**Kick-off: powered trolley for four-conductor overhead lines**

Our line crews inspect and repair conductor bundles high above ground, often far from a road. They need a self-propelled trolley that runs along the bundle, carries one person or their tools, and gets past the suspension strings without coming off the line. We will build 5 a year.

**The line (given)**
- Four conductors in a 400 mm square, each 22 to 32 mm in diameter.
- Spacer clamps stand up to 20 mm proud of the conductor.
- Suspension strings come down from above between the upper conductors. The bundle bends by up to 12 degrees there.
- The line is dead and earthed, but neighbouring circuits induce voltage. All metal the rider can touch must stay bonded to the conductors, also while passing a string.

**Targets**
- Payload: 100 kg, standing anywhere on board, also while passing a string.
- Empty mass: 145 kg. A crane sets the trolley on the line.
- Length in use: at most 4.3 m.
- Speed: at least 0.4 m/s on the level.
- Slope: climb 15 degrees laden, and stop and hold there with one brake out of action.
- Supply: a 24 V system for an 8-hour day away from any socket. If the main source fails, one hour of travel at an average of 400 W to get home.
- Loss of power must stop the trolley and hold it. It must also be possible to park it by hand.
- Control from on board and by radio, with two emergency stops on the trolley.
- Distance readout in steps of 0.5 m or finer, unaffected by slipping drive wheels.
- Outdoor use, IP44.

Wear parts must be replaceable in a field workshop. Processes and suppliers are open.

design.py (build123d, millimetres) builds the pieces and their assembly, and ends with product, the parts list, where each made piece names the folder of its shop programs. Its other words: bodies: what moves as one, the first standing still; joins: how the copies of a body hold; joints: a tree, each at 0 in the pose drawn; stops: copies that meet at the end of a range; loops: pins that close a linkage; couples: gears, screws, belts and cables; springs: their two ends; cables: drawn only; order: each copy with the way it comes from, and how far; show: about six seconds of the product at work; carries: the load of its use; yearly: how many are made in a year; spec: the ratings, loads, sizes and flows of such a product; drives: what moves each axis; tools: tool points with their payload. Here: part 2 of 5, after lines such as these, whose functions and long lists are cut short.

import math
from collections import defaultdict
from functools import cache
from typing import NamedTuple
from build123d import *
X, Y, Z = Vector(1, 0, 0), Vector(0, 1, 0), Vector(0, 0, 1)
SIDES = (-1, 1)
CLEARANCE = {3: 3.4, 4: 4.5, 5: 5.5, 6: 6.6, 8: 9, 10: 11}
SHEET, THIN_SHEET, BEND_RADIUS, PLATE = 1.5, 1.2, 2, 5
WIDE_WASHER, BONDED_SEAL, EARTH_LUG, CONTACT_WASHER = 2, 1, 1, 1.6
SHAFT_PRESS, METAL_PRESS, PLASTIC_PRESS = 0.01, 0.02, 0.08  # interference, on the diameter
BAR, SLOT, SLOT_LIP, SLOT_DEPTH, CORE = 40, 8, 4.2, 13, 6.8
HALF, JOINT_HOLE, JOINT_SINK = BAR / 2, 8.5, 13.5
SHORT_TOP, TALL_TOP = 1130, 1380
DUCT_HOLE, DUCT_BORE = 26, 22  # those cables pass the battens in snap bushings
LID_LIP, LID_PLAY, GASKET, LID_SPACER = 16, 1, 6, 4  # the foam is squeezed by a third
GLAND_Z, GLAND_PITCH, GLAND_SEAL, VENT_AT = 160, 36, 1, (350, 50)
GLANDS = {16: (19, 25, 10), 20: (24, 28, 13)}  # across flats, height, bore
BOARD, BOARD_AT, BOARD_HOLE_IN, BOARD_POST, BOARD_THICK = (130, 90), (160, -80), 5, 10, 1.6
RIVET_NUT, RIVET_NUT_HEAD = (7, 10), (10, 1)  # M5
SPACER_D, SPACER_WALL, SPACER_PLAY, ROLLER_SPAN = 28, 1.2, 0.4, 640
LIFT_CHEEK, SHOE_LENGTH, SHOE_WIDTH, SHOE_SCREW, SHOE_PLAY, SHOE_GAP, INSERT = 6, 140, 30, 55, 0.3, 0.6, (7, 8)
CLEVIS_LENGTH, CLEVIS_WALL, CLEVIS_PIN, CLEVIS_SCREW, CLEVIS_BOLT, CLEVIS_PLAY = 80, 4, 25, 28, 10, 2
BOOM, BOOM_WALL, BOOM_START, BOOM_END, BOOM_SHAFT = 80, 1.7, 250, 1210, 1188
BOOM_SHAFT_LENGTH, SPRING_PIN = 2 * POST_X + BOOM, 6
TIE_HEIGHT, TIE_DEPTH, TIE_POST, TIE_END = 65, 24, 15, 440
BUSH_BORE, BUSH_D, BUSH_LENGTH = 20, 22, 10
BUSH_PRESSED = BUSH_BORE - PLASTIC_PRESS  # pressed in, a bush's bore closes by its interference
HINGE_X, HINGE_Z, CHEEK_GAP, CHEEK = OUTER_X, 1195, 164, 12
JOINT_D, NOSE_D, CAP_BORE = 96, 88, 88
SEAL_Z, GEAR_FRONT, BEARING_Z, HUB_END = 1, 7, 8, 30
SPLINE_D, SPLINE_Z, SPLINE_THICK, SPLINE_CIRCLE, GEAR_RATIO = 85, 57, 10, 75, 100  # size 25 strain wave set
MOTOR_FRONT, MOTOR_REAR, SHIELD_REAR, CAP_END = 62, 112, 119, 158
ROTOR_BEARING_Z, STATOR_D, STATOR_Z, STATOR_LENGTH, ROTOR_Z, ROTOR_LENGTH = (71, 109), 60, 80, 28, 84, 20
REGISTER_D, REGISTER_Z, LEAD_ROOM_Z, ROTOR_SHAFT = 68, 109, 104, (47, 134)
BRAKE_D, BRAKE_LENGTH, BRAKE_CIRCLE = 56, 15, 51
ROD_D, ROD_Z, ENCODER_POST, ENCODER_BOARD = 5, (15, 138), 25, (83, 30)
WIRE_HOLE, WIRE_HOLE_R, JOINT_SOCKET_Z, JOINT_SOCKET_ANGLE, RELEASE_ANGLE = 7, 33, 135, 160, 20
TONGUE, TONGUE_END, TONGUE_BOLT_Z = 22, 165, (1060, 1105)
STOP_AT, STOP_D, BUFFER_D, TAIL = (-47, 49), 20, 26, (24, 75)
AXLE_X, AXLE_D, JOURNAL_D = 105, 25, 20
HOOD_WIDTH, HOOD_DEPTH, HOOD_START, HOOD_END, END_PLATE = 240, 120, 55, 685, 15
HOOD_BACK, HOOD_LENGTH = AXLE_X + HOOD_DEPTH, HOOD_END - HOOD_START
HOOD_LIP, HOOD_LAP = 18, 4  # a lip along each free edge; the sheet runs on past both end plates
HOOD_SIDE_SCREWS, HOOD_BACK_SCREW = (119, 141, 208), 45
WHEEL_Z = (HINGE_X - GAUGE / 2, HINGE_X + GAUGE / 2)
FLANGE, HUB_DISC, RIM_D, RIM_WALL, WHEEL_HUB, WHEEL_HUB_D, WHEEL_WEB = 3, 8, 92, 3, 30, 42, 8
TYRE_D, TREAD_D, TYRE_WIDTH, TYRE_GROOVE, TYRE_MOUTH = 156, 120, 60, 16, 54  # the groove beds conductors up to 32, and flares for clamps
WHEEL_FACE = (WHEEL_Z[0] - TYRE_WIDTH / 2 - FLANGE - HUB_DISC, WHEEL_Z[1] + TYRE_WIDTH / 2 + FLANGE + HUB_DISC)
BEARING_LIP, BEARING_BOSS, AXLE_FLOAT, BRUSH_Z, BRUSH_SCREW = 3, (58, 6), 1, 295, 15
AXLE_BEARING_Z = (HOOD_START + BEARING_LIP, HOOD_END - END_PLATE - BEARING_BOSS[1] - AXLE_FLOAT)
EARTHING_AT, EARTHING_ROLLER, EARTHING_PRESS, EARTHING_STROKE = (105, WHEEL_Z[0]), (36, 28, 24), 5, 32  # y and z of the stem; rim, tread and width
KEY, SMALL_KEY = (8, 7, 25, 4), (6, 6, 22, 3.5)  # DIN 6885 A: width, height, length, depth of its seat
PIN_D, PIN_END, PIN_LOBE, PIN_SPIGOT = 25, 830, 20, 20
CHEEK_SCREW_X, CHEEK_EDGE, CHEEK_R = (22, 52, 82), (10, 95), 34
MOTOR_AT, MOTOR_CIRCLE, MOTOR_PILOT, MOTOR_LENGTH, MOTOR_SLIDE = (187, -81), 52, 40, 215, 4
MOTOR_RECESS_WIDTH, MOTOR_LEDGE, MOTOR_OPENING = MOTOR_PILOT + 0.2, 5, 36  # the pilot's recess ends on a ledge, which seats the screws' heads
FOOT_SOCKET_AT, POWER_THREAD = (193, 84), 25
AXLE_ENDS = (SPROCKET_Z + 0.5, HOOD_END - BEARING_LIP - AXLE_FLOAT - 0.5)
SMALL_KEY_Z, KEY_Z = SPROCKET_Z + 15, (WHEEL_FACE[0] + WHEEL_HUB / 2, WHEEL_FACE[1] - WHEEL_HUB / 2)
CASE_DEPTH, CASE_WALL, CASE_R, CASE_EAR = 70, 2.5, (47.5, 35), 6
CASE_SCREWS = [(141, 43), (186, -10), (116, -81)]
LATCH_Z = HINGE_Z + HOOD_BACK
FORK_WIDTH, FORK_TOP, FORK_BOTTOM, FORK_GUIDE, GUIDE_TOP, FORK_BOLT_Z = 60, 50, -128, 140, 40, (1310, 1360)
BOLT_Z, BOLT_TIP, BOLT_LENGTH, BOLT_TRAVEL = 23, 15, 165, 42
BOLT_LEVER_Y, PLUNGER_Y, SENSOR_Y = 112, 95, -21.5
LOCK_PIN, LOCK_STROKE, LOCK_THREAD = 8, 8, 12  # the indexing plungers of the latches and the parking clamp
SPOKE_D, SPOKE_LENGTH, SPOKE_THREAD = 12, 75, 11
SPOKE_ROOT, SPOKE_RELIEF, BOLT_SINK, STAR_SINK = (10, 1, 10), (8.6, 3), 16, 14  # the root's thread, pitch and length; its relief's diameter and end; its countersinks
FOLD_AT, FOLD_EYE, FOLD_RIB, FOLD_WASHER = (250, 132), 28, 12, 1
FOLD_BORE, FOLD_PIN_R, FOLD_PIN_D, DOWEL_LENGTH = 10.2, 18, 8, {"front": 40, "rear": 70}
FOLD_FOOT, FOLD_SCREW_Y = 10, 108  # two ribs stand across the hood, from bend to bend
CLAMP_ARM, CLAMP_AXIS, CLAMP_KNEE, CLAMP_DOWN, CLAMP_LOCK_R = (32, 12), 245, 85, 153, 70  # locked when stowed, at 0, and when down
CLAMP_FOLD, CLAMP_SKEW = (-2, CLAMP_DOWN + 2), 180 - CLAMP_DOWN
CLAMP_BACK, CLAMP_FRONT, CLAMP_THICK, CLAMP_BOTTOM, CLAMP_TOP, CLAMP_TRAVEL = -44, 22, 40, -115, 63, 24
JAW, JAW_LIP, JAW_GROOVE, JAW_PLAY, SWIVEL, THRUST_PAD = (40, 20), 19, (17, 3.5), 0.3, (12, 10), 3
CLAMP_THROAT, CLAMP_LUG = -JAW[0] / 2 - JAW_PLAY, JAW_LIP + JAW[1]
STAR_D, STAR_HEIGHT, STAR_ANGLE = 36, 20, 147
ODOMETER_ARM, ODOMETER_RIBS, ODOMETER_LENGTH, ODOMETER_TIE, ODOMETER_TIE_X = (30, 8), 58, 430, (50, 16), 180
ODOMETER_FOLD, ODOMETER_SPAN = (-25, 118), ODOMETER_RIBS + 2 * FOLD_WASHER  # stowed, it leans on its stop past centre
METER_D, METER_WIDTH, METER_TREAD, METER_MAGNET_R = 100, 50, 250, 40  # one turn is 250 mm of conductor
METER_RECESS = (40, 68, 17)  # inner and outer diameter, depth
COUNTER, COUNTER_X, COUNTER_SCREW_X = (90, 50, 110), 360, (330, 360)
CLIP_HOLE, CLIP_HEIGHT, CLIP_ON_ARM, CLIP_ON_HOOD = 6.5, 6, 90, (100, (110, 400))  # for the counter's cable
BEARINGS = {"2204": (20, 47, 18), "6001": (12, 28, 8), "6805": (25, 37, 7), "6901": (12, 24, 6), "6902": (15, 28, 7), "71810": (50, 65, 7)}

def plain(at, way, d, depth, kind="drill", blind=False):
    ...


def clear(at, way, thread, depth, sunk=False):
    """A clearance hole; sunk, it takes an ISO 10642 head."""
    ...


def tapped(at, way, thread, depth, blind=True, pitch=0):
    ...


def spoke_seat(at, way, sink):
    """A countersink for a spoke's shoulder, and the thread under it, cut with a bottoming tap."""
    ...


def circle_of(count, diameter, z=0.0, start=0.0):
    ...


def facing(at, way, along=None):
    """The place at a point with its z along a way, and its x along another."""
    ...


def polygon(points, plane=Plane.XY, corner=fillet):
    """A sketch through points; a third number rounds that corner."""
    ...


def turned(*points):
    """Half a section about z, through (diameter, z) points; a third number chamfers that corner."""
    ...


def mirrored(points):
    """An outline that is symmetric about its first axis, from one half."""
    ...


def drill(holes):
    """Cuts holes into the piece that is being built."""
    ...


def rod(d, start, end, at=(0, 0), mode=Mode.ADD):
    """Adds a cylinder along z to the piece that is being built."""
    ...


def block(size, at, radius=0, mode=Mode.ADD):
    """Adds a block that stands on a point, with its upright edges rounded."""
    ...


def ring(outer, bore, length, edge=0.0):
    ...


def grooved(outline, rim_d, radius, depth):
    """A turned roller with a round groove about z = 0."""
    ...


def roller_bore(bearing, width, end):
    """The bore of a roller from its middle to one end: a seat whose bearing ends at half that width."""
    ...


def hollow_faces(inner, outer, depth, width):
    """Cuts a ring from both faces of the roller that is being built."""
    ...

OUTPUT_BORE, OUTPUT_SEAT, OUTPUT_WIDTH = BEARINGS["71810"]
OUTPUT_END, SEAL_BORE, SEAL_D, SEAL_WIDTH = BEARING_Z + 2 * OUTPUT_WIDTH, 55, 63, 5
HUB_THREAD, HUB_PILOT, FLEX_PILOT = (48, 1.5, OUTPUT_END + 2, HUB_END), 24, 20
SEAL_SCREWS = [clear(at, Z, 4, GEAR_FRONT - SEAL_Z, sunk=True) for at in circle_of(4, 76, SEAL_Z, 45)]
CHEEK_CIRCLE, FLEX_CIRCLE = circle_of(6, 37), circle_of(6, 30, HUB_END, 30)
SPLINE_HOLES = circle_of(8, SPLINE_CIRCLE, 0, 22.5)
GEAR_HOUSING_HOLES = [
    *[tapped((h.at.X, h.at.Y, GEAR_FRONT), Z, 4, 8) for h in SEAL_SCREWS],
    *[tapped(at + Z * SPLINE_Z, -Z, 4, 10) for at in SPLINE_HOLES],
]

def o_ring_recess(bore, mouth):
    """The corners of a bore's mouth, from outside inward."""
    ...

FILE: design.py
def make_gear_housing():
    end, waist = MOTOR_FRONT - 0.2, SPLINE_Z - 14
    outside = [(NOSE_D, GEAR_FRONT, 0.5), (NOSE_D, waist - 4), (JOINT_D, waist), (JOINT_D, end, 0.5)]
    inside = [*o_ring_recess(SPLINE_D, end), (SPLINE_D, SPLINE_Z), (66, SPLINE_Z), (66, OUTPUT_END + 3), (60, OUTPUT_END + 3), (60, OUTPUT_END), (OUTPUT_SEAT, OUTPUT_END), *o_ring_recess(OUTPUT_SEAT, GEAR_FRONT)[::-1]]
    with BuildPart() as part:
        revolve(turned(*outside, *inside), Axis.Z)
        drill(GEAR_HOUSING_HOLES)
    return part.part


def make_seal_ring():
    """Carries the lip seal; its spigot holds the output bearings' outer rings."""
    spigot, floor = OUTPUT_SEAT - 0.05, SEAL_Z + SEAL_WIDTH
    with BuildPart() as part:
        revolve(turned((SEAL_D, SEAL_Z, 0.3), (NOSE_D, SEAL_Z, 0.5), (NOSE_D, GEAR_FRONT - 0.2), (spigot, GEAR_FRONT - 0.2), (spigot, BEARING_Z, 0.3), (58, BEARING_Z), (58, floor), (SEAL_D, floor)), Axis.Z)
        drill(SEAL_SCREWS)
    return part.part


HUB_HOLES = [
    *[tapped(at, Z, 6, 15) for at in CHEEK_CIRCLE],
    *[tapped(at, -Z, 6, 12) for at in FLEX_CIRCLE],
    plain((0, 0, HUB_END + 3), -Z, ROD_D, HUB_END + 3 - ROD_Z[0], "ream", True),
]


def make_output_hub():
    thread, _, relief, _ = HUB_THREAD
    pilot, spigot, seat = HUB_PILOT - 0.04, FLEX_PILOT - 0.04, OUTPUT_BORE + SHAFT_PRESS
    with BuildPart() as part:
        revolve(turned((0, -4), (pilot, -4, 0.5), (pilot, 0), (SEAL_BORE, 0, 0.8), (SEAL_BORE, BEARING_Z), (seat, BEARING_Z), (seat, OUTPUT_END - 0.5, 0.5),
                       (45.5, OUTPUT_END - 0.5), (45.5, relief), (thread, relief), (thread, HUB_END, 1), (spigot, HUB_END), (spigot, HUB_END + 3, 0.5), (0, HUB_END + 3)), Axis.Z)
        drill(HUB_HOLES)
    return part.part


HUB_NUT_D, HUB_NUT = 58, HUB_END - OUTPUT_END
HUB_NUT_HOLES = [plain(at, Vector(-at.X, -at.Y).normalized(), 4, 2.5, "flat", True) for at in circle_of(4, HUB_NUT_D, HUB_NUT / 2 + 0.5)]


def make_hub_nut():
    """A pin spanner draws it up on the bench, before the hub goes into the housing with its bearings."""
    with BuildPart() as part:
        revolve(turned((HUB_THREAD[0], 0), (54.5, 0), (54.5, 1), (HUB_NUT_D, 1), (HUB_NUT_D, HUB_NUT, 0.5), (HUB_THREAD[0], HUB_NUT)), Axis.Z)
        drill(HUB_NUT_HOLES)
    return part.part


ROTOR_BEARING_SEAT = BEARINGS["6902"][1] - METAL_PRESS
# The housing's y points down the post.
MOTOR_HOUSING_HOLES = [
    *[clear(at + Z * MOTOR_REAR, -Z, 4, MOTOR_REAR - SPLINE_Z - SPLINE_THICK) for at in SPLINE_HOLES],
    tapped((*STOP_AT, MOTOR_FRONT), Z, 12, 21),
    *[tapped((0, HINGE_Z - z, CHEEK_GAP / 2), X, 8, TONGUE, blind=False) for z in TONGUE_BOLT_Z],
]


def make_motor_housing():
    """Sits on the post's top, with a tongue down its outer face."""
    seat, heel, r = HINGE_Z - SHORT_TOP, STOP_AT[0] - 16, JOINT_D / 2
    with BuildPart() as part:
        with BuildSketch(Plane.XY.offset(MOTOR_FRONT)):
            Circle(r)
            add(polygon([(-r * math.cos(0.15), -r * math.sin(0.15)), (r * math.cos(0.5), r * math.sin(0.5)), (TONGUE, seat - 5, 30), (TONGUE, TONGUE_END, 6), (0, TONGUE_END), (0, seat - 8), (-16, seat - 8), (-16, seat), (heel, seat, 6)]))
            with Locations((-8, seat - 7)):
                Circle(8, mode=Mode.SUBTRACT)  # relief for the post's edge
        extrude(amount=MOTOR_REAR - MOTOR_FRONT)
        spline_end, bearing = SPLINE_Z + SPLINE_THICK, ROTOR_BEARING_SEAT
        bore = [(SPLINE_D, MOTOR_FRONT, 0.3), (SPLINE_D, spline_end), (64, spline_end), (64, spline_end + 2), (24, spline_end + 2), (24, ROTOR_BEARING_Z[0]), (bearing, ROTOR_BEARING_Z[0]), (bearing, STATOR_Z - 2, 0.5),
                (56, STATOR_Z - 2), (56, STATOR_Z), (STATOR_D, STATOR_Z), (STATOR_D, LEAD_ROOM_Z, 0.5), (REGISTER_D, LEAD_ROOM_Z), (REGISTER_D, MOTOR_REAR, 0.5)]
        revolve(turned((0, MOTOR_FRONT - 1), (JOINT_D, MOTOR_FRONT - 1), (JOINT_D, MOTOR_FRONT), *bore, (JOINT_D, MOTOR_REAR), (JOINT_D, MOTOR_REAR + 1), (0, MOTOR_REAR + 1)), Axis.Z, mode=Mode.SUBTRACT)
        drill(MOTOR_HOUSING_HOLES)
    return part.part


SHAFT_BORE, WAVE_SEAT, ROTOR_SEAT, BRAKE_SEAT, SHAFT_FLAT = 6, 12, 16, 10, 0.8
SHAFT_FLATS = [(WAVE_SEAT, ROTOR_SHAFT[0], SPLINE_Z), (BRAKE_SEAT, SHIELD_REAR + 1, ROTOR_SHAFT[1])]  # diameter, from, to


def make_rotor_shaft():
    """Hollow for the encoder rod, with a flat for the wave generator and one for the brake."""
    (start, end), front, rear = ROTOR_SHAFT, BEARINGS["6902"][0] + SHAFT_PRESS, BEARINGS["6901"][0] + SHAFT_PRESS
    collar, wave = ROTOR_BEARING_Z[0] + BEARINGS["6902"][2], SPLINE_Z + SPLINE_THICK - 1
    with BuildPart() as part:
        revolve(turned((SHAFT_BORE, start), (WAVE_SEAT - 0.02, start, 0.4), (WAVE_SEAT - 0.02, wave), (front, wave, 0.4), (front, collar), (19, collar), (19, ROTOR_Z), (ROTOR_SEAT - 0.04, ROTOR_Z), (ROTOR_SEAT - 0.04, ROTOR_BEARING_Z[1], 0.4),
                       (rear, ROTOR_BEARING_Z[1]), (rear, SHIELD_REAR - 2, 0.4), (BRAKE_SEAT - 0.04, SHIELD_REAR - 2), (BRAKE_SEAT - 0.04, end, 0.4), (SHAFT_BORE, end)), Axis.Z)
        for d, low, high in SHAFT_FLATS:
            block((4, d, high - low), (d / 2 - SHAFT_FLAT + 2, 0, low), mode=Mode.SUBTRACT)
    return part.part


BRAKE_HOLES, CAP_HOLES, POST_HOLES = circle_of(3, BRAKE_CIRCLE), circle_of(4, SPLINE_CIRCLE, 0, 45), circle_of(2, SPLINE_CIRCLE, 0, 90)
SHIELD_SCREWS = [clear(at + Z * SHIELD_REAR, -Z, 4, SHIELD_REAR - MOTOR_REAR) for at in SPLINE_HOLES]
END_SHIELD_HOLES = [
    *SHIELD_SCREWS,
    *[tapped(at + Z * SHIELD_REAR, -Z, 3, SHIELD_REAR - REGISTER_Z, blind=False) for at in BRAKE_HOLES],
    *[tapped(at + Z * SHIELD_REAR, -Z, 4, SHIELD_REAR - MOTOR_REAR, blind=False) for at in CAP_HOLES],
    *[tapped(at + Z * SHIELD_REAR, -Z, 3, SHIELD_REAR - MOTOR_REAR, blind=False) for at in POST_HOLES],
    plain((-WIRE_HOLE_R, 0, SHIELD_REAR), -Z, WIRE_HOLE, SHIELD_REAR - REGISTER_Z),
]


def make_end_shield():
    _, seat, width = BEARINGS["6901"]
    rim, register, floor = CAP_BORE - 0.06, REGISTER_D - 0.04, REGISTER_Z + width + 0.2
    with BuildPart() as part:
        revolve(turned((seat, REGISTER_Z, 0.4), (register, REGISTER_Z, 0.5), (register, MOTOR_REAR), (rim, MOTOR_REAR), (rim, SHIELD_REAR, 0.5), (20, SHIELD_REAR), (20, floor), (seat, floor)), Axis.Z)
        drill(END_SHIELD_HOLES)
    return part.part


SOCKET_WAY, RELEASE_WAY = (X.rotate(Axis.Z, angle) for angle in (JOINT_SOCKET_ANGLE, RELEASE_ANGLE))
CAP_SCREWS = [clear(at + Z * CAP_END, -Z, 4, 6) for at in CAP_HOLES]
# For the cable's socket, and for the plug over the brake's hand release
CAP_PORTS = [tapped(way * (JOINT_D / 2) + Z * JOINT_SOCKET_Z, -way, 16, 7, blind=False, pitch=1.5) for way in (SOCKET_WAY, RELEASE_WAY)]
JOINT_CAP_HOLES = CAP_SCREWS + CAP_PORTS


def make_joint_cap():
    """Covers brake and encoder; its spigot carries the idler bearing."""
    bore, width = BEARINGS["6805"][0] + SHAFT_PRESS, BEARINGS["6805"][2]
    with BuildPart() as part:
        revolve(turned(*o_ring_recess(CAP_BORE, MOTOR_REAR)[::-1], (JOINT_D, MOTOR_REAR, 0.5), (JOINT_D, CAP_END, 2), (28, CAP_END), (28, CHEEK_GAP), (bore, CHEEK_GAP), (bore, CHEEK_GAP + width, 0.5),
                       (0, CHEEK_GAP + width), (0, CAP_END - 6), (CAP_BORE, CAP_END - 6)), Axis.Z)
        drill(JOINT_CAP_HOLES)
    return part.part


def make_encoder_rod():
    """Carries the output's angle through the rotor shaft to the magnet."""
    with BuildPart() as part:
        rod(ROD_D - 0.04, *ROD_Z)
    return part.part


ENCODER_CORNERS = mirrored([(s * (ENCODER_BOARD[0] / 2 - dx), ENCODER_BOARD[1] / 2 - dy) for s in SIDES for dx, dy in ((8, 0), (0, 8))[::s]])
ENCODER_HOLES = [(s * SPLINE_CIRCLE / 2, 0) for s in SIDES]


def make_encoder_board():
    with BuildPart() as part:
        extrude(polygon(ENCODER_CORNERS), BOARD_THICK)
        drill([plain((*at, 0), Z, 3.2, BOARD_THICK) for at in ENCODER_HOLES])
    return part.part


STOP_LENGTH, STOP_THREAD, STOP_RELIEF = MOTOR_FRONT + CHEEK + 2, 18, 3.5
STOP_PIN_HOLES = [plain((0, -STOP_D / 2, MOTOR_FRONT - 12), Y, 5, STOP_D)]  # for a tommy bar


def make_stop_pin():
    with BuildPart() as part:
        revolve(turned((0, -STOP_THREAD), (12, -STOP_THREAD, 1.1), (12, -STOP_RELIEF), (9.6, -STOP_RELIEF), (9.6, 0), (STOP_D, 0), (STOP_D, STOP_LENGTH, 0.8), (0, STOP_LENGTH)), Axis.Z)
        drill(STOP_PIN_HOLES)
    return part.part


def cheek_section(tail):
    """In the head's x and z, about the hinge."""
    low, high = CHEEK_EDGE
    corners = [(high, HOOD_START), (low, HOOD_START), (-CHEEK_R, 14, 25), (-CHEEK_R, -14, 25)]
    if tail:
        corners += [(-TAIL[0] / 2, -CHEEK_R - 2, 12), (-TAIL[0] / 2, -TAIL[1], 6), (TAIL[0] / 2, -TAIL[1], 6), (TAIL[0] / 2, -CHEEK_R - 2, 12)]
    else:
        corners += [(-14, -CHEEK_R, 25), (14, -CHEEK_R, 25)]
    return polygon([*corners, (high, HOOD_START - 24, 10)])


CHEEK_EDGE_HOLES = [tapped((x, HOOD_START, CHEEK / 2), -Y, 6, 17) for x in CHEEK_SCREW_X]
DRIVE_CHEEK_SCREWS = [clear(at + Z * CHEEK, -Z, 6, CHEEK) for at in CHEEK_CIRCLE]
DRIVE_CHEEK_HOLES = DRIVE_CHEEK_SCREWS + CHEEK_EDGE_HOLES


def make_drive_cheek():
    """Its tail meets the buffer just past the open end of the swing."""
    with BuildPart() as part:
        extrude(cheek_section(tail=True), CHEEK)
        revolve(turned((0, -1), (30, -1), (30, 0), (HUB_PILOT, 0, 0.5), (HUB_PILOT, CHEEK), (0, CHEEK)), Axis.Z, mode=Mode.SUBTRACT)
        drill(DRIVE_CHEEK_HOLES)
    return part.part


def bearing_pocket(seat, face, depth):
    """Half a section of what is cut for a bearing seat that opens upward, with a lip under it."""
    return turned((0, face + 1), (seat + 4, face + 1), (seat + 4, face), (seat, face, 0.5), (seat, face - depth), (seat - 5, face - depth), (seat - 5, 0), (0, 0))


def make_idler_cheek():
    with BuildPart() as part:
        extrude(cheek_section(tail=False), CHEEK)
        revolve(bearing_pocket(BEARINGS["6805"][1], CHEEK, BEARINGS["6805"][2] + 1), Axis.Z, mode=Mode.SUBTRACT)
        drill(CHEEK_EDGE_HOLES)
    return part.part


# ---------------------------------------------------------------- Heads; the end plates have the axle at their origin

PLATE_BACK, PLATE_SIDE = HOOD_DEPTH - SHEET, HOOD_WIDTH / 2 - SHEET
CHEEK_Y = (CHEEK_GAP + CHEEK) / 2
MOTOR_ON_PLATE = Vector(MOTOR_AT[0] - AXLE_X, MOTOR_AT[1])
HOOD_THREADS = [
    *[tapped((x - AXLE_X, s * PLATE_SIDE, END_PLATE / 2), Y * -s, 6, 12) for s in SIDES for x in HOOD_SIDE_SCREWS],
    *[tapped((PLATE_BACK, s * HOOD_BACK_SCREW, END_PLATE / 2), -X, 6, 12) for s in SIDES],
]
CHEEK_SCREWS = [clear((x - AXLE_X, s * CHEEK_Y, END_PLATE), -Z, 6, END_PLATE) for s in SIDES for x in CHEEK_SCREW_X]
MOTOR_SCREWS = [clear(MOTOR_ON_PLATE + at, Z, 5, END_PLATE) for at in circle_of(4, MOTOR_CIRCLE)]
MOTOR_RECESS, *MOTOR_SLOTS = [[at + MOTOR_ON_PLATE.normalized() * s * MOTOR_SLIDE / 2 for s in SIDES] for at in (MOTOR_ON_PLATE, *[hole.at for hole in MOTOR_SCREWS])]
MOTOR_NOTCHES = [min(ends, key=lambda end: (end - MOTOR_ON_PLATE).length) for ends in MOTOR_SLOTS]  # the recess opens into each slot's inner end
FOOT_SOCKET = tapped((FOOT_SOCKET_AT[0] - AXLE_X, FOOT_SOCKET_AT[1], 0), Z, POWER_THREAD, END_PLATE, blind=False, pitch=1.5)
FOOT_PLATE_HOLES = [*HOOD_THREADS, *CHEEK_SCREWS, FOOT_SOCKET, *[tapped((x - AXLE_X, y, 0), Z, 5, END_PLATE, blind=False) for x, y in CASE_SCREWS]]
AXLE_BEARING_SEAT = BEARINGS["2204"][1]  # H7: the outer rings stand still, and float between the two plates' lips


def axle_bearing_boss():
    d, height = BEARING_BOSS
    rod(d, END_PLATE, END_PLATE + height)
    revolve(bearing_pocket(AXLE_BEARING_SEAT, END_PLATE + height, END_PLATE + height - BEARING_LIP), Axis.Z, mode=Mode.SUBTRACT)


def make_foot_plate():
    """The gearmotor slides in its slots to tension the chain."""
    toe, side = CHEEK_EDGE[0] - AXLE_X, CHEEK_GAP / 2 + CHEEK + 4
    with BuildPart() as part:
        extrude(polygon(mirrored([(PLATE_BACK, PLATE_SIDE, 4), (0, PLATE_SIDE, 6), (-20, side, 20), (toe, side, 6), (toe, side - 26, 6), (-49, 45, 20)])), END_PLATE)
        extrude(polygon([(-22, 54, 10), (70, 54, 10), (70, 98, 10), (0, 98, 10)]), END_PLATE, mode=Mode.SUBTRACT)
        extrude(polygon([(53, 12, 10), (99, 0, 10), (99, 42, 10), (53, 42, 10)]), END_PLATE, mode=Mode.SUBTRACT)
        axle_bearing_boss()
        with BuildSketch():
            for at, width in [(MOTOR_ON_PLATE, MOTOR_OPENING), *[(hole.at, hole.d) for hole in MOTOR_SCREWS]]:
                SlotCenterPoint(at, at + MOTOR_ON_PLATE.normalized() * MOTOR_SLIDE / 2, width)
        extrude(amount=END_PLATE, mode=Mode.SUBTRACT)
        with BuildSketch(Plane.XY.offset(MOTOR_LEDGE)):
            SlotCenterPoint(MOTOR_ON_PLATE, MOTOR_RECESS[1], MOTOR_RECESS_WIDTH)
            for end in MOTOR_NOTCHES:
                SlotCenterPoint((MOTOR_ON_PLATE + end) / 2, end, CLEARANCE[5])
        extrude(amount=END_PLATE - MOTOR_LEDGE, mode=Mode.SUBTRACT)
        drill(FOOT_PLATE_HOLES)
    return part.part


TIP_PLATE_HOLES = [*HOOD_THREADS, plain((HOOD_DEPTH, 0, END_PLATE), -Z, PIN_SPIGOT, END_PLATE, "ream")]


def make_tip_plate():
    lobe = HOOD_DEPTH + PIN_LOBE
    with BuildPart() as part:
        extrude(polygon(mirrored([(lobe, PIN_LOBE, 15), (PLATE_BACK, PIN_LOBE, 6), (PLATE_BACK, PLATE_SIDE, 4), (0, PLATE_SIDE, 6), (0, 62, 15), (-36, 22, 25)])), END_PLATE)
        for s in SIDES:
            extrude(polygon([(20, s * 98, 10), (20, s * 44, 10), (44, s * 14, 10), (96, s * 14, 10), (96, s * 98, 10)]), END_PLATE, mode=Mode.SUBTRACT)
        axle_bearing_boss()
        drill(TIP_PLATE_HOLES)
    return part.part


# A hood lies on its back, with y along the axle from its middle.
HOOD_MIDDLE = (HOOD_START + HOOD_END) / 2
HOOD_SCREWS = [
    hole
    for y in (s * (HOOD_LENGTH - END_PLATE) / 2 for s in SIDES)
    for hole in (
        *[clear((s * HOOD_WIDTH / 2, y, HOOD_BACK - x), X * -s, 6, SHEET) for s in SIDES for x in HOOD_SIDE_SCREWS],
        *[clear((s * HOOD_BACK_SCREW, y, 0), Z, 6, SHEET) for s in SIDES],
    )
]
BRUSH_SCREWS = [clear((s * BRUSH_SCREW, BRUSH_Z - HOOD_MIDDLE, 0), Z, 5, SHEET) for s in SIDES]
EARTHING_SCREW = (140, 18)  # x, and to each side along the axle
EARTHING_SCREWS = [clear((-HOOD_WIDTH / 2, EARTHING_AT[1] + s * EARTHING_SCREW[1] - HOOD_MIDDLE, HOOD_BACK - EARTHING_SCREW[0]), X, 5, SHEET) for s in SIDES]
# Each head's folding arm: the side of the hood (along y), its middle along the axle, and from there to the middle of each rib
FOLDS = {"front": (-1, WHEEL_Z[0], (CLAMP_ARM[1] + FOLD_RIB) / 2 + FOLD_WASHER), "rear": (1, WHEEL_Z[1], (ODOMETER_RIBS - FOLD_RIB) / 2)}


def rib_screws(end, rib):
    _, middle, apart = FOLDS[end]
    return [clear((s * FOLD_SCREW_Y, middle + rib * apart - HOOD_MIDDLE, SHEET), -Z, 6, SHEET) for s in SIDES]


HOOD_CLIPS = [plain((-CLIP_ON_HOOD[0], z - HOOD_MIDDLE, 0), Z, CLIP_HOLE, SHEET) for z in CLIP_ON_HOOD[1]]


def hood(end, holes=()):
    """The beam between hinge and latch pin: a hat section, whose lips keep the pressed edges straight."""
    side, lip, outer = HOOD_WIDTH / 2, HOOD_WIDTH / 2 + HOOD_LIP, BEND_RADIUS + SHEET
    outside = [(side, 0, outer), (side, HOOD_DEPTH - SHEET, BEND_RADIUS), (lip, HOOD_DEPTH - SHEET)]
    inside = [(lip, HOOD_DEPTH), (side - SHEET, HOOD_DEPTH, outer), (side - SHEET, SHEET, BEND_RADIUS)]
    other = lambda points: [(-u, *rest) for u, *rest in reversed(points)]
    with BuildPart() as part:
        extrude(polygon(outside + inside + other(outside + inside), Plane.XZ), HOOD_LENGTH / 2 + HOOD_LAP, both=True)
        block((2 * PIN_LOBE + 16, 4 * END_PLATE, SHEET), (0, HOOD_LENGTH / 2, 0), 5, Mode.SUBTRACT)  # for the pin's lobe
        drill([*HOOD_SCREWS, *BRUSH_SCREWS, *EARTHING_SCREWS, *rib_screws(end, -1), *rib_screws(end, 1), *holes])
    return part.part


def make_front_hood():
    return hood("front")


def make_rear_hood():
    return hood("rear", HOOD_CLIPS)


AXLE_HOLES = [tapped((0, 0, AXLE_ENDS[0]), Z, 8, 24), tapped((0, 0, AXLE_ENDS[1]), -Z, 8, 24)]
# The shoulders stand back from the bearings, so that the end screws clamp sleeves, wheels and spacer
AXLE_SHOULDERS = (AXLE_BEARING_Z[0] + BEARINGS["2204"][2] + 1, AXLE_BEARING_Z[1] - 1)
SPROCKET_SEAT, BEARING_SEAT, WHEEL_SEAT = JOURNAL_D - 0.02, JOURNAL_D + SHAFT_PRESS, AXLE_D - 0.04  # k5 in the bearings, whose inner rings turn under the load
KEY_SEATS = [(SMALL_KEY, JOURNAL_D, SMALL_KEY_Z), *[(KEY, AXLE_D, z) for z in KEY_Z]]


def make_axle():
    """Quenched and tempered bar, with no step between the bearings."""
    (start, end), (low, high), lead = AXLE_ENDS, AXLE_SHOULDERS, AXLE_BEARING_Z[0] - 1
    with BuildPart() as part:
        revolve(turned((0, start), (SPROCKET_SEAT, start, 0.5), (SPROCKET_SEAT, lead), (BEARING_SEAT, lead), (BEARING_SEAT, low, 0.8), (WHEEL_SEAT, low, 0.5),
                       (WHEEL_SEAT, high, 0.5), (BEARING_SEAT, high, 0.8), (BEARING_SEAT, end, 0.5), (0, end)), Axis.Z)
        for (width, height, length, depth), d, z in KEY_SEATS:
            with BuildSketch(Plane.YZ.offset(d / 2 - depth)):
                with Locations((0, z)):
                    SlotOverall(length, width, rotation=90)
            extrude(amount=height, mode=Mode.SUBTRACT)
        drill(AXLE_HOLES)
    return part.part


KEYWAY_TO, WHEEL_WIDTH = AXLE_D / 2 + 3.3, HUB_DISC + TYRE_WIDTH + 2 * FLANGE
WHEEL_RECESS = (WHEEL_HUB_D, RIM_D - 2 * RIM_WALL - 2, WHEEL_HUB - WHEEL_WEB)  # inner and outer diameter, depth


def keyway(start, end, width=KEY[0], reach=KEYWAY_TO):
    block((reach, width, end - start), (reach / 2, 0, start), mode=Mode.SUBTRACT)


def wheel_blank():
    low, high, bore = HUB_DISC + FLANGE, WHEEL_WIDTH - FLANGE, RIM_D - 2 * RIM_WALL
    with BuildPart() as part:
        revolve(turned((AXLE_D, 0, 0.5), (RIM_D, 0, 1), (RIM_D, HUB_DISC), (TYRE_D, HUB_DISC, 1), (TYRE_D, low), (RIM_D, low), (RIM_D, high), (TYRE_D, high), (TYRE_D, WHEEL_WIDTH, 1),
                       (bore, WHEEL_WIDTH, 0.5), (bore, WHEEL_HUB), (AXLE_D, WHEEL_HUB, 0.5)), Axis.Z)
    return part.part


def make_wheel():
    """A rim with a flange at each side, joined by a web to its keyed hub."""
    inner, outer, depth = WHEEL_RECESS
    with BuildPart() as part:
        add(wheel_blank())
        revolve(turned((inner, 0), (outer, 0), (outer, depth), (inner, depth)), Axis.Z, mode=Mode.SUBTRACT)
        keyway(0, WHEEL_HUB)
    return part.part


def make_tyre():
    """Polyurethane, bonded onto the bare rim, 14 thick under the conductor: 7% squeezed in travel, and 12% when one head carries all."""
    centre, lip = Vector(TREAD_D / 2 + TYRE_GROOVE, 0), Vector(TYRE_D / 2, TYRE_MOUTH / 2)
    flank = (lip - centre).normalized().rotate(Axis.Z, math.degrees(math.acos(TYRE_GROOVE / (lip - centre).length)))
    bed = centre + flank * TYRE_GROOVE
    half = [(bed.X, bed.Y), (lip.X, lip.Y), (TYRE_D / 2, TYRE_WIDTH / 2), (RIM_D / 2, TYRE_WIDTH / 2)]
    with BuildPart() as part:
        with BuildSketch(Plane.XZ):
            with BuildLine():
                Polyline(mirrored(half))
                ThreePointArc((bed.X, -bed.Y), (TREAD_D / 2, 0), (bed.X, bed.Y))
            make_face()
        revolve(axis=Axis.Z)
    return part.part


SLEEVE_D = 28


def make_foot_sleeve():
    return ring(SLEEVE_D, AXLE_D + 0.2, WHEEL_FACE[0] - AXLE_BEARING_Z[0] - BEARINGS["2204"][2])


def make_tip_sleeve():
    return ring(SLEEVE_D, AXLE_D + 0.2, AXLE_BEARING_Z[1] - WHEEL_FACE[1])


def make_wheel_spacer():
    """Nickel-plated, for the earthing brush runs on it."""
    return ring(SPACER_D, SPACER_D - 2 * SPACER_WALL, WHEEL_FACE[1] - WHEEL_FACE[0] - 2 * WHEEL_HUB)


END_WASHER = 4


def make_end_washer():
    return ring(SLEEVE_D, 8.5, END_WASHER, 0.5)


HEAD_PIN_HOLES = [tapped((0, 0, 1 - END_PLATE), Z, 8, 24)]


def make_head_pin():
    length, spigot = PIN_END - HOOD_END, PIN_SPIGOT - 0.04
    with BuildPart() as part:
        revolve(turned((0, 1 - END_PLATE), (spigot, 1 - END_PLATE, 0.5), (spigot, 0), (35, 0), (35, 8), (PIN_D, 24), (PIN_D, length - 20), (14, length), (0, length)), Axis.Z)
        drill(HEAD_PIN_HOLES)
    return part.part


def loop_round(radii):
    """The outline round two circles, one on the axle and one on the motor."""
    way, centres = MOTOR_ON_PLATE.normalized(), (Vector(), MOTOR_ON_PLATE)
    slant = math.degrees(math.acos((radii[0] - radii[1]) / MOTOR_ON_PLATE.length))
    left, right = ([centre + way.rotate(Axis.Z, s * slant) * r for centre, r in zip(centres, radii)] for s in SIDES)
    with BuildSketch() as sketch:
        with BuildLine():
            Line(*left)
            ThreePointArc(left[1], MOTOR_ON_PLATE + way * radii[1], right[1])
            Line(*right[::-1])
            ThreePointArc(right[0], -way * radii[0], left[0])
        make_face()
    return sketch.sketch


CASE_HOLES = [clear((x - AXLE_X, y, -CASE_EAR), Z, 5, CASE_EAR) for x, y in CASE_SCREWS]


def make_chain_case():
    with BuildPart() as part:
        extrude(loop_round(CASE_R), -CASE_DEPTH)
        fillet(part.edges().group_by(Axis.Z)[0], 6)
        for hole in CASE_HOLES:
            rod(24, -CASE_EAR, 0, (hole.at.X, hole.at.Y))
        with BuildPart(mode=Mode.SUBTRACT) as room:
            extrude(loop_round([r - CASE_WALL for r in CASE_R]), CASE_WALL - CASE_DEPTH)
            fillet(room.edges().group_by(Axis.Z)[0], 6 - CASE_WALL)
        drill(CASE_HOLES)
    return part.part


# ---------------------------------------------------------------- Latches; the fork lies with the latch's y along x and its z along y

FORK_BOLTS = [clear((-FORK_WIDTH / 2, z - LATCH_Z, HALF), X, 8, FORK_WIDTH) for z in FORK_BOLT_Z]
FORK_PLUNGER = tapped((PLUNGER_Y, 0, HALF), Y, 16, LOCK_THREAD + 4, blind=False, pitch=1.5)
FORK_SENSORS = [tapped((SENSOR_Y, BOLT_Z, BAR), -Z, 8, BAR, blind=False, pitch=1)]
LATCH_FORK_HOLES = [*FORK_BOLTS, FORK_PLUNGER, *FORK_SENSORS, plain((FORK_GUIDE, BOLT_Z, HALF), -X, BUSH_D, FORK_GUIDE + FORK_WIDTH / 2, "ream")]
LEVER_SLOT = SPOKE_D + 0.4


def make_latch_fork():
    """Straddles the post; the head's pin drops into its mouth and the bolt shuts over it. The lever's slot ends the bolt's travel."""
    side, leg, mouth, roof = FORK_WIDTH / 2, HALF + 0.2, PIN_D / 2 + 0.5, TALL_TOP - LATCH_Z + 8
    guide = [(side, 6, 10), (PLUNGER_Y - 22, 6, 10), (PLUNGER_Y - 16, 0, 10), (PLUNGER_Y + 16, 0, 10), (PLUNGER_Y + 22, 6, 10), (FORK_GUIDE, 6, 4), (FORK_GUIDE, GUIDE_TOP, 4), (side + 10, GUIDE_TOP, 10), (side, FORK_TOP, 4)]
    with BuildPart() as part:
        with BuildSketch():
            add(polygon([(-side, FORK_BOTTOM, 2), (-leg, FORK_BOTTOM, 1), (-leg, roof, 8), (leg, roof, 8), (leg, FORK_BOTTOM, 1), (side, FORK_BOTTOM, 2), *guide,
                         (mouth + 7, FORK_TOP), (mouth, FORK_TOP - 12), (mouth, 0.5), (-mouth, 0.5), (-mouth, FORK_TOP - 12), (-mouth - 7, FORK_TOP), (-side, FORK_TOP, 4)]))
            with Locations((0, 0.5)):
                Circle(mouth, mode=Mode.SUBTRACT)
        extrude(amount=BAR)
        with BuildSketch(Plane.XZ.offset(-GUIDE_TOP)):
            with Locations((BOLT_LEVER_Y - BOLT_TRAVEL / 2, HALF)):
                SlotCenterToCenter(BOLT_TRAVEL, LEVER_SLOT)
        extrude(amount=GUIDE_TOP - BOLT_Z, mode=Mode.SUBTRACT)
        drill(LATCH_FORK_HOLES)
    return part.part


# The bolt's lever points along its x. Opposite, the plunger's pin drops into a square-edged hole at each end of the travel.
BOLT_D = BUSH_PRESSED - 0.1

BOLT_HOLES = [
    spoke_seat((BUSH_BORE / 2, 0, BOLT_LEVER_Y - BOLT_TIP), -X, BOLT_SINK),
    *[plain((-BUSH_BORE / 2, 0, PLUNGER_Y - BOLT_TIP + travel), X, LOCK_PIN + 0.6, LOCK_STROKE, "flat", True) for travel in (0, BOLT_TRAVEL)],
]


def make_latch_bolt():
    with BuildPart() as part:
        revolve(turned((0, 0), (BOLT_D, 0, 1.5), (BOLT_D, BOLT_LENGTH, 1), (0, BOLT_LENGTH)), Axis.Z)
        drill(BOLT_HOLES)
    return part.part


SPOKE_HOLES = [plain((0, -SPOKE_D / 2, SPOKE_LENGTH - 10), Y, 4, SPOKE_D)]  # for a tommy bar


def make_spoke():
    """The latch's lever, and the arms of the clamp's star handle: a fine thread that draws the conical shoulder into its seat, and M8 for the knob."""
    (root, _, deep), (relief, start), neck, end = SPOKE_ROOT, SPOKE_RELIEF, SPOKE_LENGTH + 2.5, SPOKE_LENGTH + SPOKE_THREAD
    cone = (SPOKE_D - root) / 2
    with BuildPart() as part:
        revolve(turned((0, -deep), (root, -deep, 0.7), (root, -start), (relief, -start), (relief, -cone), (root, -cone), (SPOKE_D, 0), (SPOKE_D, SPOKE_LENGTH),
                       (6.2, SPOKE_LENGTH), (6.2, neck), (8, neck), (8, end, 0.8), (0, end)), Axis.Z)
        drill(SPOKE_HOLES)
    return part.part


# ---------------------------------------------------------------- Parking clamp and odometer; each arm folds from +x towards +y

FOLD_SEAT = HOOD_BACK - FOLD_AT[0]
FOLD_PIN_AT = Vector(0, -FOLD_PIN_R)
FOLD_RIB_HOLES = [
    plain((0, 0, FOLD_RIB), -Z, FOLD_BORE, FOLD_RIB),
    plain(FOLD_PIN_AT + Z * FOLD_RIB, -Z, FOLD_PIN_D - METAL_PRESS, FOLD_RIB, "ream"),
    *[tapped((FOLD_SEAT, s * FOLD_SCREW_Y - FOLD_AT[1], FOLD_RIB / 2), X, 6, FOLD_FOOT + 2.5, blind=s > 0) for s in SIDES],
]


def rib_section(waist):
    """From the pivot to the far side of the hood; the waist is its height beside the pivot's boss."""
    heel, boss = -FOLD_SCREW_Y - FOLD_AT[1] - 9, FOLD_EYE - 6
    return polygon([(FOLD_SEAT, heel, 1), (FOLD_SEAT + FOLD_FOOT, heel, 3), (FOLD_SEAT + waist, -55, 30), (boss, -18, 24), (boss, boss, 20), (FOLD_SEAT, boss, 20)])


def make_fold_rib():
    with BuildPart() as part:
        extrude(rib_section(14), FOLD_RIB)
        drill(FOLD_RIB_HOLES)
    return part.part


def make_rib_spacer():
    return ring(16, 11, ODOMETER_RIBS - 2 * FOLD_RIB)


# The arm is cranked at a knee, so that the jaws lie square to the conductor when it is down.
CLAMP_WAY = X.rotate(Axis.Z, CLAMP_SKEW)
CLAMP_KNEE_AT, CLAMP_FACE_AT = X * CLAMP_AXIS - CLAMP_WAY * CLAMP_KNEE, X * CLAMP_AXIS + CLAMP_WAY * CLAMP_BACK
CLAMP_LOCK_AT = CLAMP_KNEE_AT.normalized() * CLAMP_LOCK_R
LOCK_PLATE_HOLES = [*FOLD_RIB_HOLES, *[plain(CLAMP_LOCK_AT.rotate(Axis.Z, angle) + Z * FOLD_RIB, -Z, LOCK_PIN + 0.3, FOLD_RIB) for angle in (0, CLAMP_DOWN)]]


def make_lock_plate():
    """A rib with a quadrant, whose two holes take the parked trolley's pull off the pivot and its stop"""
    spot = lambda r, angle: (CLAMP_LOCK_AT.normalized() * r).rotate(Axis.Z, angle)
    outer, inner, middle = CLAMP_LOCK_R + 11, CLAMP_LOCK_R - 9, CLAMP_DOWN / 2
    with BuildPart() as part:
        with BuildSketch():
            with BuildLine():
                ThreePointArc(spot(outer, -12), spot(outer, middle), spot(outer, CLAMP_DOWN + 12))
                Polyline(spot(outer, CLAMP_DOWN + 12), (FOLD_SEAT, 0), (FOLD_SEAT, -55), spot(outer, -12))
            make_face()
            add(rib_section(32))
            with BuildSketch(mode=Mode.SUBTRACT) as window:
                with BuildLine():
                    ThreePointArc(spot(inner, 8), spot(inner, middle), spot(inner, CLAMP_DOWN - 8))
                    Line(spot(inner, CLAMP_DOWN - 8), spot(FOLD_EYE, CLAMP_DOWN - 18))
                    ThreePointArc(spot(FOLD_EYE, CLAMP_DOWN - 18), spot(FOLD_EYE, middle), spot(FOLD_EYE, 18))
                    Line(spot(FOLD_EYE, 18), spot(inner, 8))
                make_face()
                fillet(window.vertices(), 8)
        extrude(amount=FOLD_RIB)
        drill(LOCK_PLATE_HOLES)
    return part.part


def fold_arm(bar, thick, fold, holes):
    """A bar on an eye with a curved slot, whose ends stop on the ribs' dowel."""
    start = math.degrees(math.atan2(FOLD_PIN_AT.Y, FOLD_PIN_AT.X))
    with BuildPart() as part:
        with BuildSketch() as sketch:
            Circle(FOLD_EYE)
            add(bar)
            fillet(sketch.vertices().filter_by(lambda v: abs(math.hypot(v.X, v.Y) - FOLD_EYE) < 0.01 and abs(v.Y) > 1), 20)
            SlotArc(Edge.make_circle(FOLD_PIN_R, start_angle=start - fold[1], end_angle=start - fold[0]), FOLD_PIN_D + 0.4, mode=Mode.SUBTRACT)
        extrude(amount=thick)
        drill(holes)
    return part.part


CLAMP_SCREW_Y = [s * 9 for s in SIDES]
CLAMP_ARM_HOLES = [
    plain((0, 0, CLAMP_ARM[1]), -Z, FOLD_BORE, CLAMP_ARM[1]),
    tapped(CLAMP_LOCK_AT, Z, 16, CLAMP_ARM[1], blind=False, pitch=1.5),
    *[tapped(CLAMP_FACE_AT + Z.cross(CLAMP_WAY) * y + Z * CLAMP_ARM[1] / 2, -CLAMP_WAY, 6, 16) for y in CLAMP_SCREW_Y],
]


def make_clamp_arm():
    width, thick = CLAMP_ARM
    root, end = Z.cross(CLAMP_KNEE_AT.normalized()) * width / 2, Z.cross(CLAMP_WAY) * width / 2
    mitre = (root + end) / (1 + root.normalized().dot(end.normalized()))
    left, right = ([(*tuple(root * s)[:2],), (*tuple(CLAMP_KNEE_AT + mitre * s)[:2], 30), (*tuple(CLAMP_FACE_AT + end * s)[:2], 1)] for s in SIDES)
    return fold_arm(polygon(left + right[::-1]), thick, CLAMP_FOLD, CLAMP_ARM_HOLES)


# The clamp's body and its jaw lie on their sides, with the conductor along z.
CLAMP_SCREWS = [clear((CLAMP_THROAT - 6.5, 0, CLAMP_THICK / 2 + y), -X, 6, CLAMP_THROAT - 6.5 - CLAMP_BACK) for y in CLAMP_SCREW_Y]
CLAMP_THREAD = tapped((0, CLAMP_TOP, CLAMP_THICK / 2), -Y, 16, CLAMP_TOP - CLAMP_LUG, blind=False)
CLAMP_BODY_HOLES = [*[plain(hole.at + X * 6.5, -X, 11, 6.5, "flat", True) for hole in CLAMP_SCREWS], *CLAMP_SCREWS, CLAMP_THREAD]


def jaw_groove(side):
    """Cuts the bed for a conductor of 22 to 32 mm into the sketch that is being built."""
    radius, depth = JAW_GROOVE
    with Locations((0, side * (JAW_LIP + depth - radius))):
        Circle(radius, mode=Mode.SUBTRACT)


def make_clamp_body():
    """The fixed jaw is grooved, and bevelled at the mouth."""
    with BuildPart() as part:
        with BuildSketch():
            add(polygon([(CLAMP_BACK, CLAMP_BOTTOM, 10), (CLAMP_FRONT - 12, CLAMP_BOTTOM, 10), (CLAMP_FRONT, -JAW_LIP - 30, 10), (CLAMP_FRONT, -JAW_LIP - 5, 3), (13, -JAW_LIP), (CLAMP_THROAT, -JAW_LIP, 5.5),
                         (CLAMP_THROAT, CLAMP_LUG, 5.5), (CLAMP_FRONT, CLAMP_LUG, 3), (CLAMP_FRONT, CLAMP_TOP, 6), (CLAMP_BACK, CLAMP_TOP, 14)]))
            jaw_groove(-1)
            add(polygon([(CLAMP_BACK + 7, CLAMP_BOTTOM + 7, 8), (CLAMP_FRONT - 18, CLAMP_BOTTOM + 7, 8), (CLAMP_FRONT - 8, -JAW_LIP - 28, 8), (CLAMP_BACK + 7, -JAW_LIP - 28, 8)]), mode=Mode.SUBTRACT)
        extrude(amount=CLAMP_THICK)
        drill(CLAMP_BODY_HOLES)
    return part.part


SWIVEL_GROOVE = (9, 3, 7.6)  # diameter, from and to along the spindle
SPINDLE_TIP = CLAMP_LUG - SWIVEL[1] + 0.5
JAW_SCREW = tapped((JAW[0] / 2, SPINDLE_TIP + sum(SWIVEL_GROOVE[1:]) / 2, CLAMP_THICK / 2), -X, 4, (JAW[0] - SWIVEL[0]) / 2, blind=False)
CLAMP_JAW_HOLES = [plain((0, CLAMP_LUG, CLAMP_THICK / 2), -Y, SWIVEL[0] + 0.2, CLAMP_LUG - SPINDLE_TIP + THRUST_PAD, "flat", True), JAW_SCREW]


def make_clamp_jaw():
    """Swivels on the spindle's tip; its back slides on the body's throat, so that it does not turn on the strands."""
    edge = JAW[0] / 2
    with BuildPart() as part:
        with BuildSketch():
            add(polygon([(-edge, JAW_LIP, 3), (13, JAW_LIP), (edge, JAW_LIP + 5, 3), (edge, CLAMP_LUG, 1), (-edge, CLAMP_LUG, 6)]))
            jaw_groove(1)
        extrude(amount=CLAMP_THICK)
        drill(CLAMP_JAW_HOLES)
    return part.part


STAR_Z = CLAMP_TOP + CLAMP_TRAVEL - SPINDLE_TIP
STAR_HOLES = [spoke_seat(at, Vector(-at.X, -at.Y).normalized(), STAR_SINK) for at in circle_of(3, STAR_D, STAR_Z + STAR_HEIGHT / 2)]


def make_clamp_spindle():
    (tip, length), (neck, low, high) = SWIVEL, SWIVEL_GROOVE
    with BuildPart() as part:
        revolve(turned((0, 0), (tip, 0, 0.5), (tip, low), (neck, low), (neck, high), (tip, high), (tip, length), (16, length, 1.3), (16, STAR_Z - 4), (13, STAR_Z - 4), (13, STAR_Z),
                       (STAR_D, STAR_Z, 1), (STAR_D, STAR_Z + STAR_HEIGHT, 3), (0, STAR_Z + STAR_HEIGHT)), Axis.Z)
        drill(STAR_HOLES)
    return part.part


def make_thrust_pad():
    with BuildPart() as part:
        rod(SWIVEL[0], 0, THRUST_PAD)
    return part.part


ODOMETER_SCREW_X = (ODOMETER_TIE_X - 15, ODOMETER_TIE_X + 15, ODOMETER_LENGTH)
ODOMETER_ARM_HOLES = [
    *[plain((x, 0, ODOMETER_ARM[1]), -Z, d, ODOMETER_ARM[1]) for x, d in ((0, FOLD_BORE), (CLIP_ON_ARM, CLIP_HOLE), (ODOMETER_LENGTH - METER_MAGNET_R, 13))],
    *[clear((x, 0, ODOMETER_ARM[1]), -Z, 6, ODOMETER_ARM[1]) for x in ODOMETER_SCREW_X + COUNTER_SCREW_X],
]


def make_odometer_arm():
    width, thick = ODOMETER_ARM
    return fold_arm(polygon(mirrored([(0, width / 2), (ODOMETER_LENGTH + 20, width / 2, 2)])), thick, ODOMETER_FOLD, ODOMETER_ARM_HOLES)


ODOMETER_TIE_HOLES = [tapped((x - ODOMETER_TIE_X, 0, z), way, 6, 16) for x in ODOMETER_SCREW_X[:2] for z, way in ((0, Z), (ODOMETER_SPAN, -Z))]


def make_odometer_tie():
    with BuildPart() as part:
        block((*ODOMETER_TIE, ODOMETER_SPAN), (0, 0, 0), 3)
        drill(ODOMETER_TIE_HOLES)
    return part.part


METER_HOLES = [tapped((METER_MAGNET_R, 0, -METER_WIDTH / 2), Z, 4, 9.5)]


def measuring_wheel_blank():
    half = [*roller_bore("6001", METER_WIDTH, METER_WIDTH), (METER_D, METER_WIDTH / 2, 1.5)]
    return grooved(mirrored(half), METER_D, 20, (METER_D - METER_TREAD / math.pi) / 2)


def make_measuring_wheel():
    with BuildPart() as part:
        add(measuring_wheel_blank())
        hollow_faces(*METER_RECESS, METER_WIDTH)
        drill(METER_HOLES)
    return part.part


METER_PIN_HOLES = [tapped((0, 0, s * ODOMETER_SPAN / 2), Z * -s, 6, 16) for s in SIDES]


def make_wheel_pin():
    bore, width = BEARINGS["6001"][0] + SHAFT_PRESS, BEARINGS["6001"][2]
    half = [(16, METER_WIDTH / 2 - width), (bore, METER_WIDTH / 2 - width), (bore, ODOMETER_SPAN / 2, 0.4), (0, ODOMETER_SPAN / 2)]
    with BuildPart() as part:
        revolve(turned(*mirrored(half)), Axis.Z)
        drill(METER_PIN_HOLES)
    return part.part


# ---------------------------------------------------------------- Standard parts

# Head diameter, head height and key size
HEADS = {
    "ISO4762": {3: (5.5, 3, 2.5), 4: (7, 4, 3), 5: (8.5, 5, 4), 6: (10, 6, 5), 8: (13, 8, 6)},
    "ISO7380": {3: (5.7, 1.65, 2), 5: (9.5, 2.75, 3), 6: (10.5, 3.3, 4), 8: (14, 4.4, 5), 10: (17.5, 5.5, 6)},
    "ISO10642": {4: (8.96, 2.48, 2.5), 5: (11.2, 3.1, 3)},
    "ISO4026": {4: (4, 0, 2)},
}
STANDARDS = {"Cap screw": "ISO4762", "Button screw": "ISO7380", "Sunk screw": "ISO10642", "Set screw": "ISO4026"}
LOCKED = " with nylon locking patch"  # DIN 267-28, on every screw without a lock nut: the engine shakes the frame


def screw_sizes(name):
    """Standard, thread and length of a screw that is named like "Cap screw M6x16"."""
    kind, _, size = name.removesuffix(LOCKED).rpartition(" M")
    return STANDARDS[kind], *map(int, size.split("x"))


def make_screw(name):
    standard, d, length = screw_sizes(name)
    head, height, key = HEADS[standard][d]
    crown = {
        "ISO4762": [(d, 0), (head, 0), (head, height, d / 12), (0, height)],
        "ISO7380": [(d, 0), (head, 0), (head, 0.25 * height), (0.75 * head, 0.75 * height), (0.45 * head, height), (0, height)],
        "ISO10642": [(d, -height), (head, 0), (0, 0)],
        "ISO4026": [(d, 0), (0, 0)],
    }[standard]
    with BuildPart() as part:
        revolve(turned((0, -length), (d, -length, d / 12), *crown), Axis.Z)
        with BuildSketch(Plane.XY.offset(crown[-1][1])):
            RegularPolygon(key / 2, 6, major_radius=False)
        extrude(amount=-0.35 * d, mode=Mode.SUBTRACT)
    return part.part


def hexagon(across_flats, start, end):
    with BuildSketch(Plane.XY.offset(start)) as sketch:
        RegularPolygon(across_flats / 2, 6, major_radius=False)
    extrude(sketch.sketch, end - start)


LOCK_NUTS = {5: (8, 4.7, 6.2), 8: (13, 6.8, 9.2), 10: (16, 8.4, 11.4)}  # ISO 7040: across flats, hexagon's height, whole height


def make_lock_nut(d):
    flats, body, height = LOCK_NUTS[d]
    with BuildPart() as part:
        hexagon(flats, 0, body)
        rod(flats - 1, body, height)
        rod(d, 0, height, mode=Mode.SUBTRACT)
    return part.part


def make_gland_nut(d):
    with BuildPart() as part:
        hexagon(GLANDS[d][0], 0, 3)
        rod(d, 0, 3, mode=Mode.SUBTRACT)
    return part.part


def make_clinch_nut():
    with BuildPart() as part:
        revolve(turned((5, -0.9), (6.4, -0.9), (6.4, 0), (8.7, 0), (8.7, 2), (5, 2)), Axis.Z)
    return part.part


def make_rivet_nut():
    """The bulge that it is set with is left out"""
    (d, length), (head, thick) = RIVET_NUT, RIVET_NUT_HEAD
    with BuildPart() as part:
        revolve(turned((5, -length), (d, -length, 0.3), (d, 0), (head, 0), (head, thick), (5, thick)), Axis.Z)
    return part.part


def make_clinch_stud():
    with BuildPart() as part:
        revolve(turned((0, 0), (5, 0), (5, 16, 0.6), (0, 16)), Axis.Z)
    return part.part


SLOT_NUT = (1, 10)  # from and to, under the profile's face


def make_slot_nut():
    top, bottom = SLOT_NUT
    half = [(3.8, -top), (3.8, -SLOT_LIP), (8, -SLOT_LIP), (8, -8), (6, -bottom)]
    with BuildPart() as part:
        extrude(polygon(half + [(-u, v) for u, v in reversed(half)], Plane.YZ), 11, both=True)
        rod(8, -bottom, 0, mode=Mode.SUBTRACT)
    return part.part


def make_gland(thread):
    flats, height, bore = GLANDS[thread]
    with BuildPart() as part:
        revolve(turned((bore, -8), (thread, -8), (thread, 6), (flats + 1.5, 6), (flats + 1.5, height, 2.5), (bore, height)), Axis.Z)
        hexagon(flats, 0, 3.5)
        rod(bore, 0, 3.5, mode=Mode.SUBTRACT)
    return part.part


def make_gland_seal(d):
    return ring(d + 5, d, GLAND_SEAL)


def make_snap_bushing():
    """Its barbs are drawn as a press fit"""
    with BuildPart() as part:
        revolve(turned((DUCT_BORE, -7), (DUCT_HOLE + PLASTIC_PRESS, -7, 0.8), (DUCT_HOLE + PLASTIC_PRESS, 0), (DUCT_HOLE + 4, 0), (DUCT_HOLE + 4, 2), (DUCT_BORE, 2, 0.8)), Axis.Z)
    return part.part


def make_lead_bush():
    return ring(WIRE_HOLE - 0.05, WIRE_HOLE - 1, SHIELD_REAR - MOTOR_REAR)


BONDED_SEALS = {4: 7.2, 5: 10, 8: 14}  # outside diameters; steel ring and rubber lip are drawn as one


def make_bonded_seal(d):
    return ring(BONDED_SEALS[d], d, BONDED_SEAL)


def make_lid_spacer():
    return ring(8, 5.3, LID_SPACER)


def cable_tie(d, count):
    """A band round a profile and the cables that lie side by side on its +x face."""
    with BuildPart() as part:
        with BuildSketch():
            with BuildSketch(mode=Mode.PRIVATE) as held:
                add(polygon(mirrored([(-HALF, HALF, 2), (HALF, HALF, 2), (HALF + d + 1, count * d / 2, 3)])))
            add(offset(held.sketch, 1.2, mode=Mode.PRIVATE))
            add(held.sketch, mode=Mode.SUBTRACT)
        extrude(amount=2.4, both=True)
    return part.part


def make_cable_tie():
    return cable_tie(12, 3)


def make_short_cable_tie():
    return cable_tie(5, 2)


def make_cable_clip():
    """The cable runs along its x. The barbs of its peg are drawn as a press fit"""
    with BuildPart() as part:
        block((8, 12, CLIP_HEIGHT + 4.5), (0, 0, 0), 2)
        rod(CLIP_HOLE + PLASTIC_PRESS, -5, 0)
        with Locations(facing(Z * CLIP_HEIGHT, X)):
            Cylinder(2.7, 8, mode=Mode.SUBTRACT)
    return part.part


def make_wide_washer():
    return ring(24, 8.4, WIDE_WASHER)


def make_insert():
    with BuildPart() as part:
        revolve(turned((6, -INSERT[1]), (INSERT[0], -INSERT[1]), (INSERT[0], 0), (6, 0)), Axis.Z)
    return part.part


def make_tie_post():
    return ring(12, 6.4, TIE_POST)


def make_shoulder_screw():
    with BuildPart() as part:
        revolve(turned((0, -BAR - 13), (8, -BAR - 13, 0.7), (8, -BAR), (CLEVIS_BOLT - 0.03, -BAR, 0.3), (CLEVIS_BOLT - 0.03, 0), (16, 0), (16, 7, 0.7), (0, 7)), Axis.Z)
        with BuildSketch(Plane.XY.offset(7)):
            RegularPolygon(2.5, 6, major_radius=False)
        extrude(amount=-3, mode=Mode.SUBTRACT)
    return part.part


def make_spring_pin():
    """Its slit is left out"""
    return ring(SPRING_PIN + 2 * METAL_PRESS, SPRING_PIN - 2.4, BOOM, 0.4)


def make_eye_nut():
    with BuildPart() as part:
        with Locations(facing(Z * 20, X)):
            Torus(14, 4)
        revolve(turned((0, 0), (20, 0), (20, 8.5, 2), (0, 8.5)), Axis.Z)
        rod(8, 0, 12, mode=Mode.SUBTRACT)
    return part.part


def make_contact_washer():
    """Its teeth, which cut through the anodising, are left out"""
    return ring(22, 8.2, CONTACT_WASHER)


LUG_BARREL = (12, 28, 4.5)  # from and to along x, height of its axis


def make_earth_lug():
    start, end, height = LUG_BARREL
    with BuildPart() as part:
        rod(16, 0, EARTH_LUG)
        block((start + 4, 8, EARTH_LUG), (start / 2 + 2, 0, 0))
        with Locations(facing(((start + end) / 2, 0, height), X)):
            Cylinder(4, end - start)
        rod(8.4, 0, EARTH_LUG, mode=Mode.SUBTRACT)
    return part.part


SOCKET_THREAD, SOCKET_FLANGE, SOCKET_END, PLUG_END = 7, 3, 13, 46


def make_panel_socket():
    with BuildPart() as part:
        rod(16, -SOCKET_THREAD, SOCKET_END)
        hexagon(19, 0, SOCKET_FLANGE)
    return part.part


def make_cable_plug():
    start = SOCKET_FLANGE + 1
    with BuildPart() as part:
        revolve(turned((16, start), (20, start), (20, 18), (18, 18), (18, PLUG_END - 8), (12, PLUG_END), (0, PLUG_END), (0, SOCKET_END), (16, SOCKET_END)), Axis.Z)
    return part.part


POWER_SOCKET_THREAD, POWER_PLUG_END = 10, 70


def make_power_socket():
    with BuildPart() as part:
        rod(POWER_THREAD, -POWER_SOCKET_THREAD, SOCKET_END)
        hexagon(29, 0, SOCKET_FLANGE)
    return part.part


def make_power_plug():
    start, d, end = SOCKET_FLANGE + 1, POWER_THREAD, POWER_PLUG_END
    with BuildPart() as part:
        revolve(turned((d, start), (d + 6, start), (d + 6, 24), (d + 2, 24), (d + 2, end - 12), (17, end), (0, end), (0, SOCKET_END), (d, SOCKET_END)), Axis.Z)
    return part.part


def make_blanking_plug():
    with BuildPart() as part:
        rod(16, -SOCKET_THREAD, 0)
        rod(20, 0, 3)
        block((2, 14, 2), (0, 0, 1), mode=Mode.SUBTRACT)
    return part.part


def make_vent():
    with BuildPart() as part:
        rod(16, -8, 0)
        hexagon(19, 0, 3)
        rod(18, 3, 8)
    return part.part
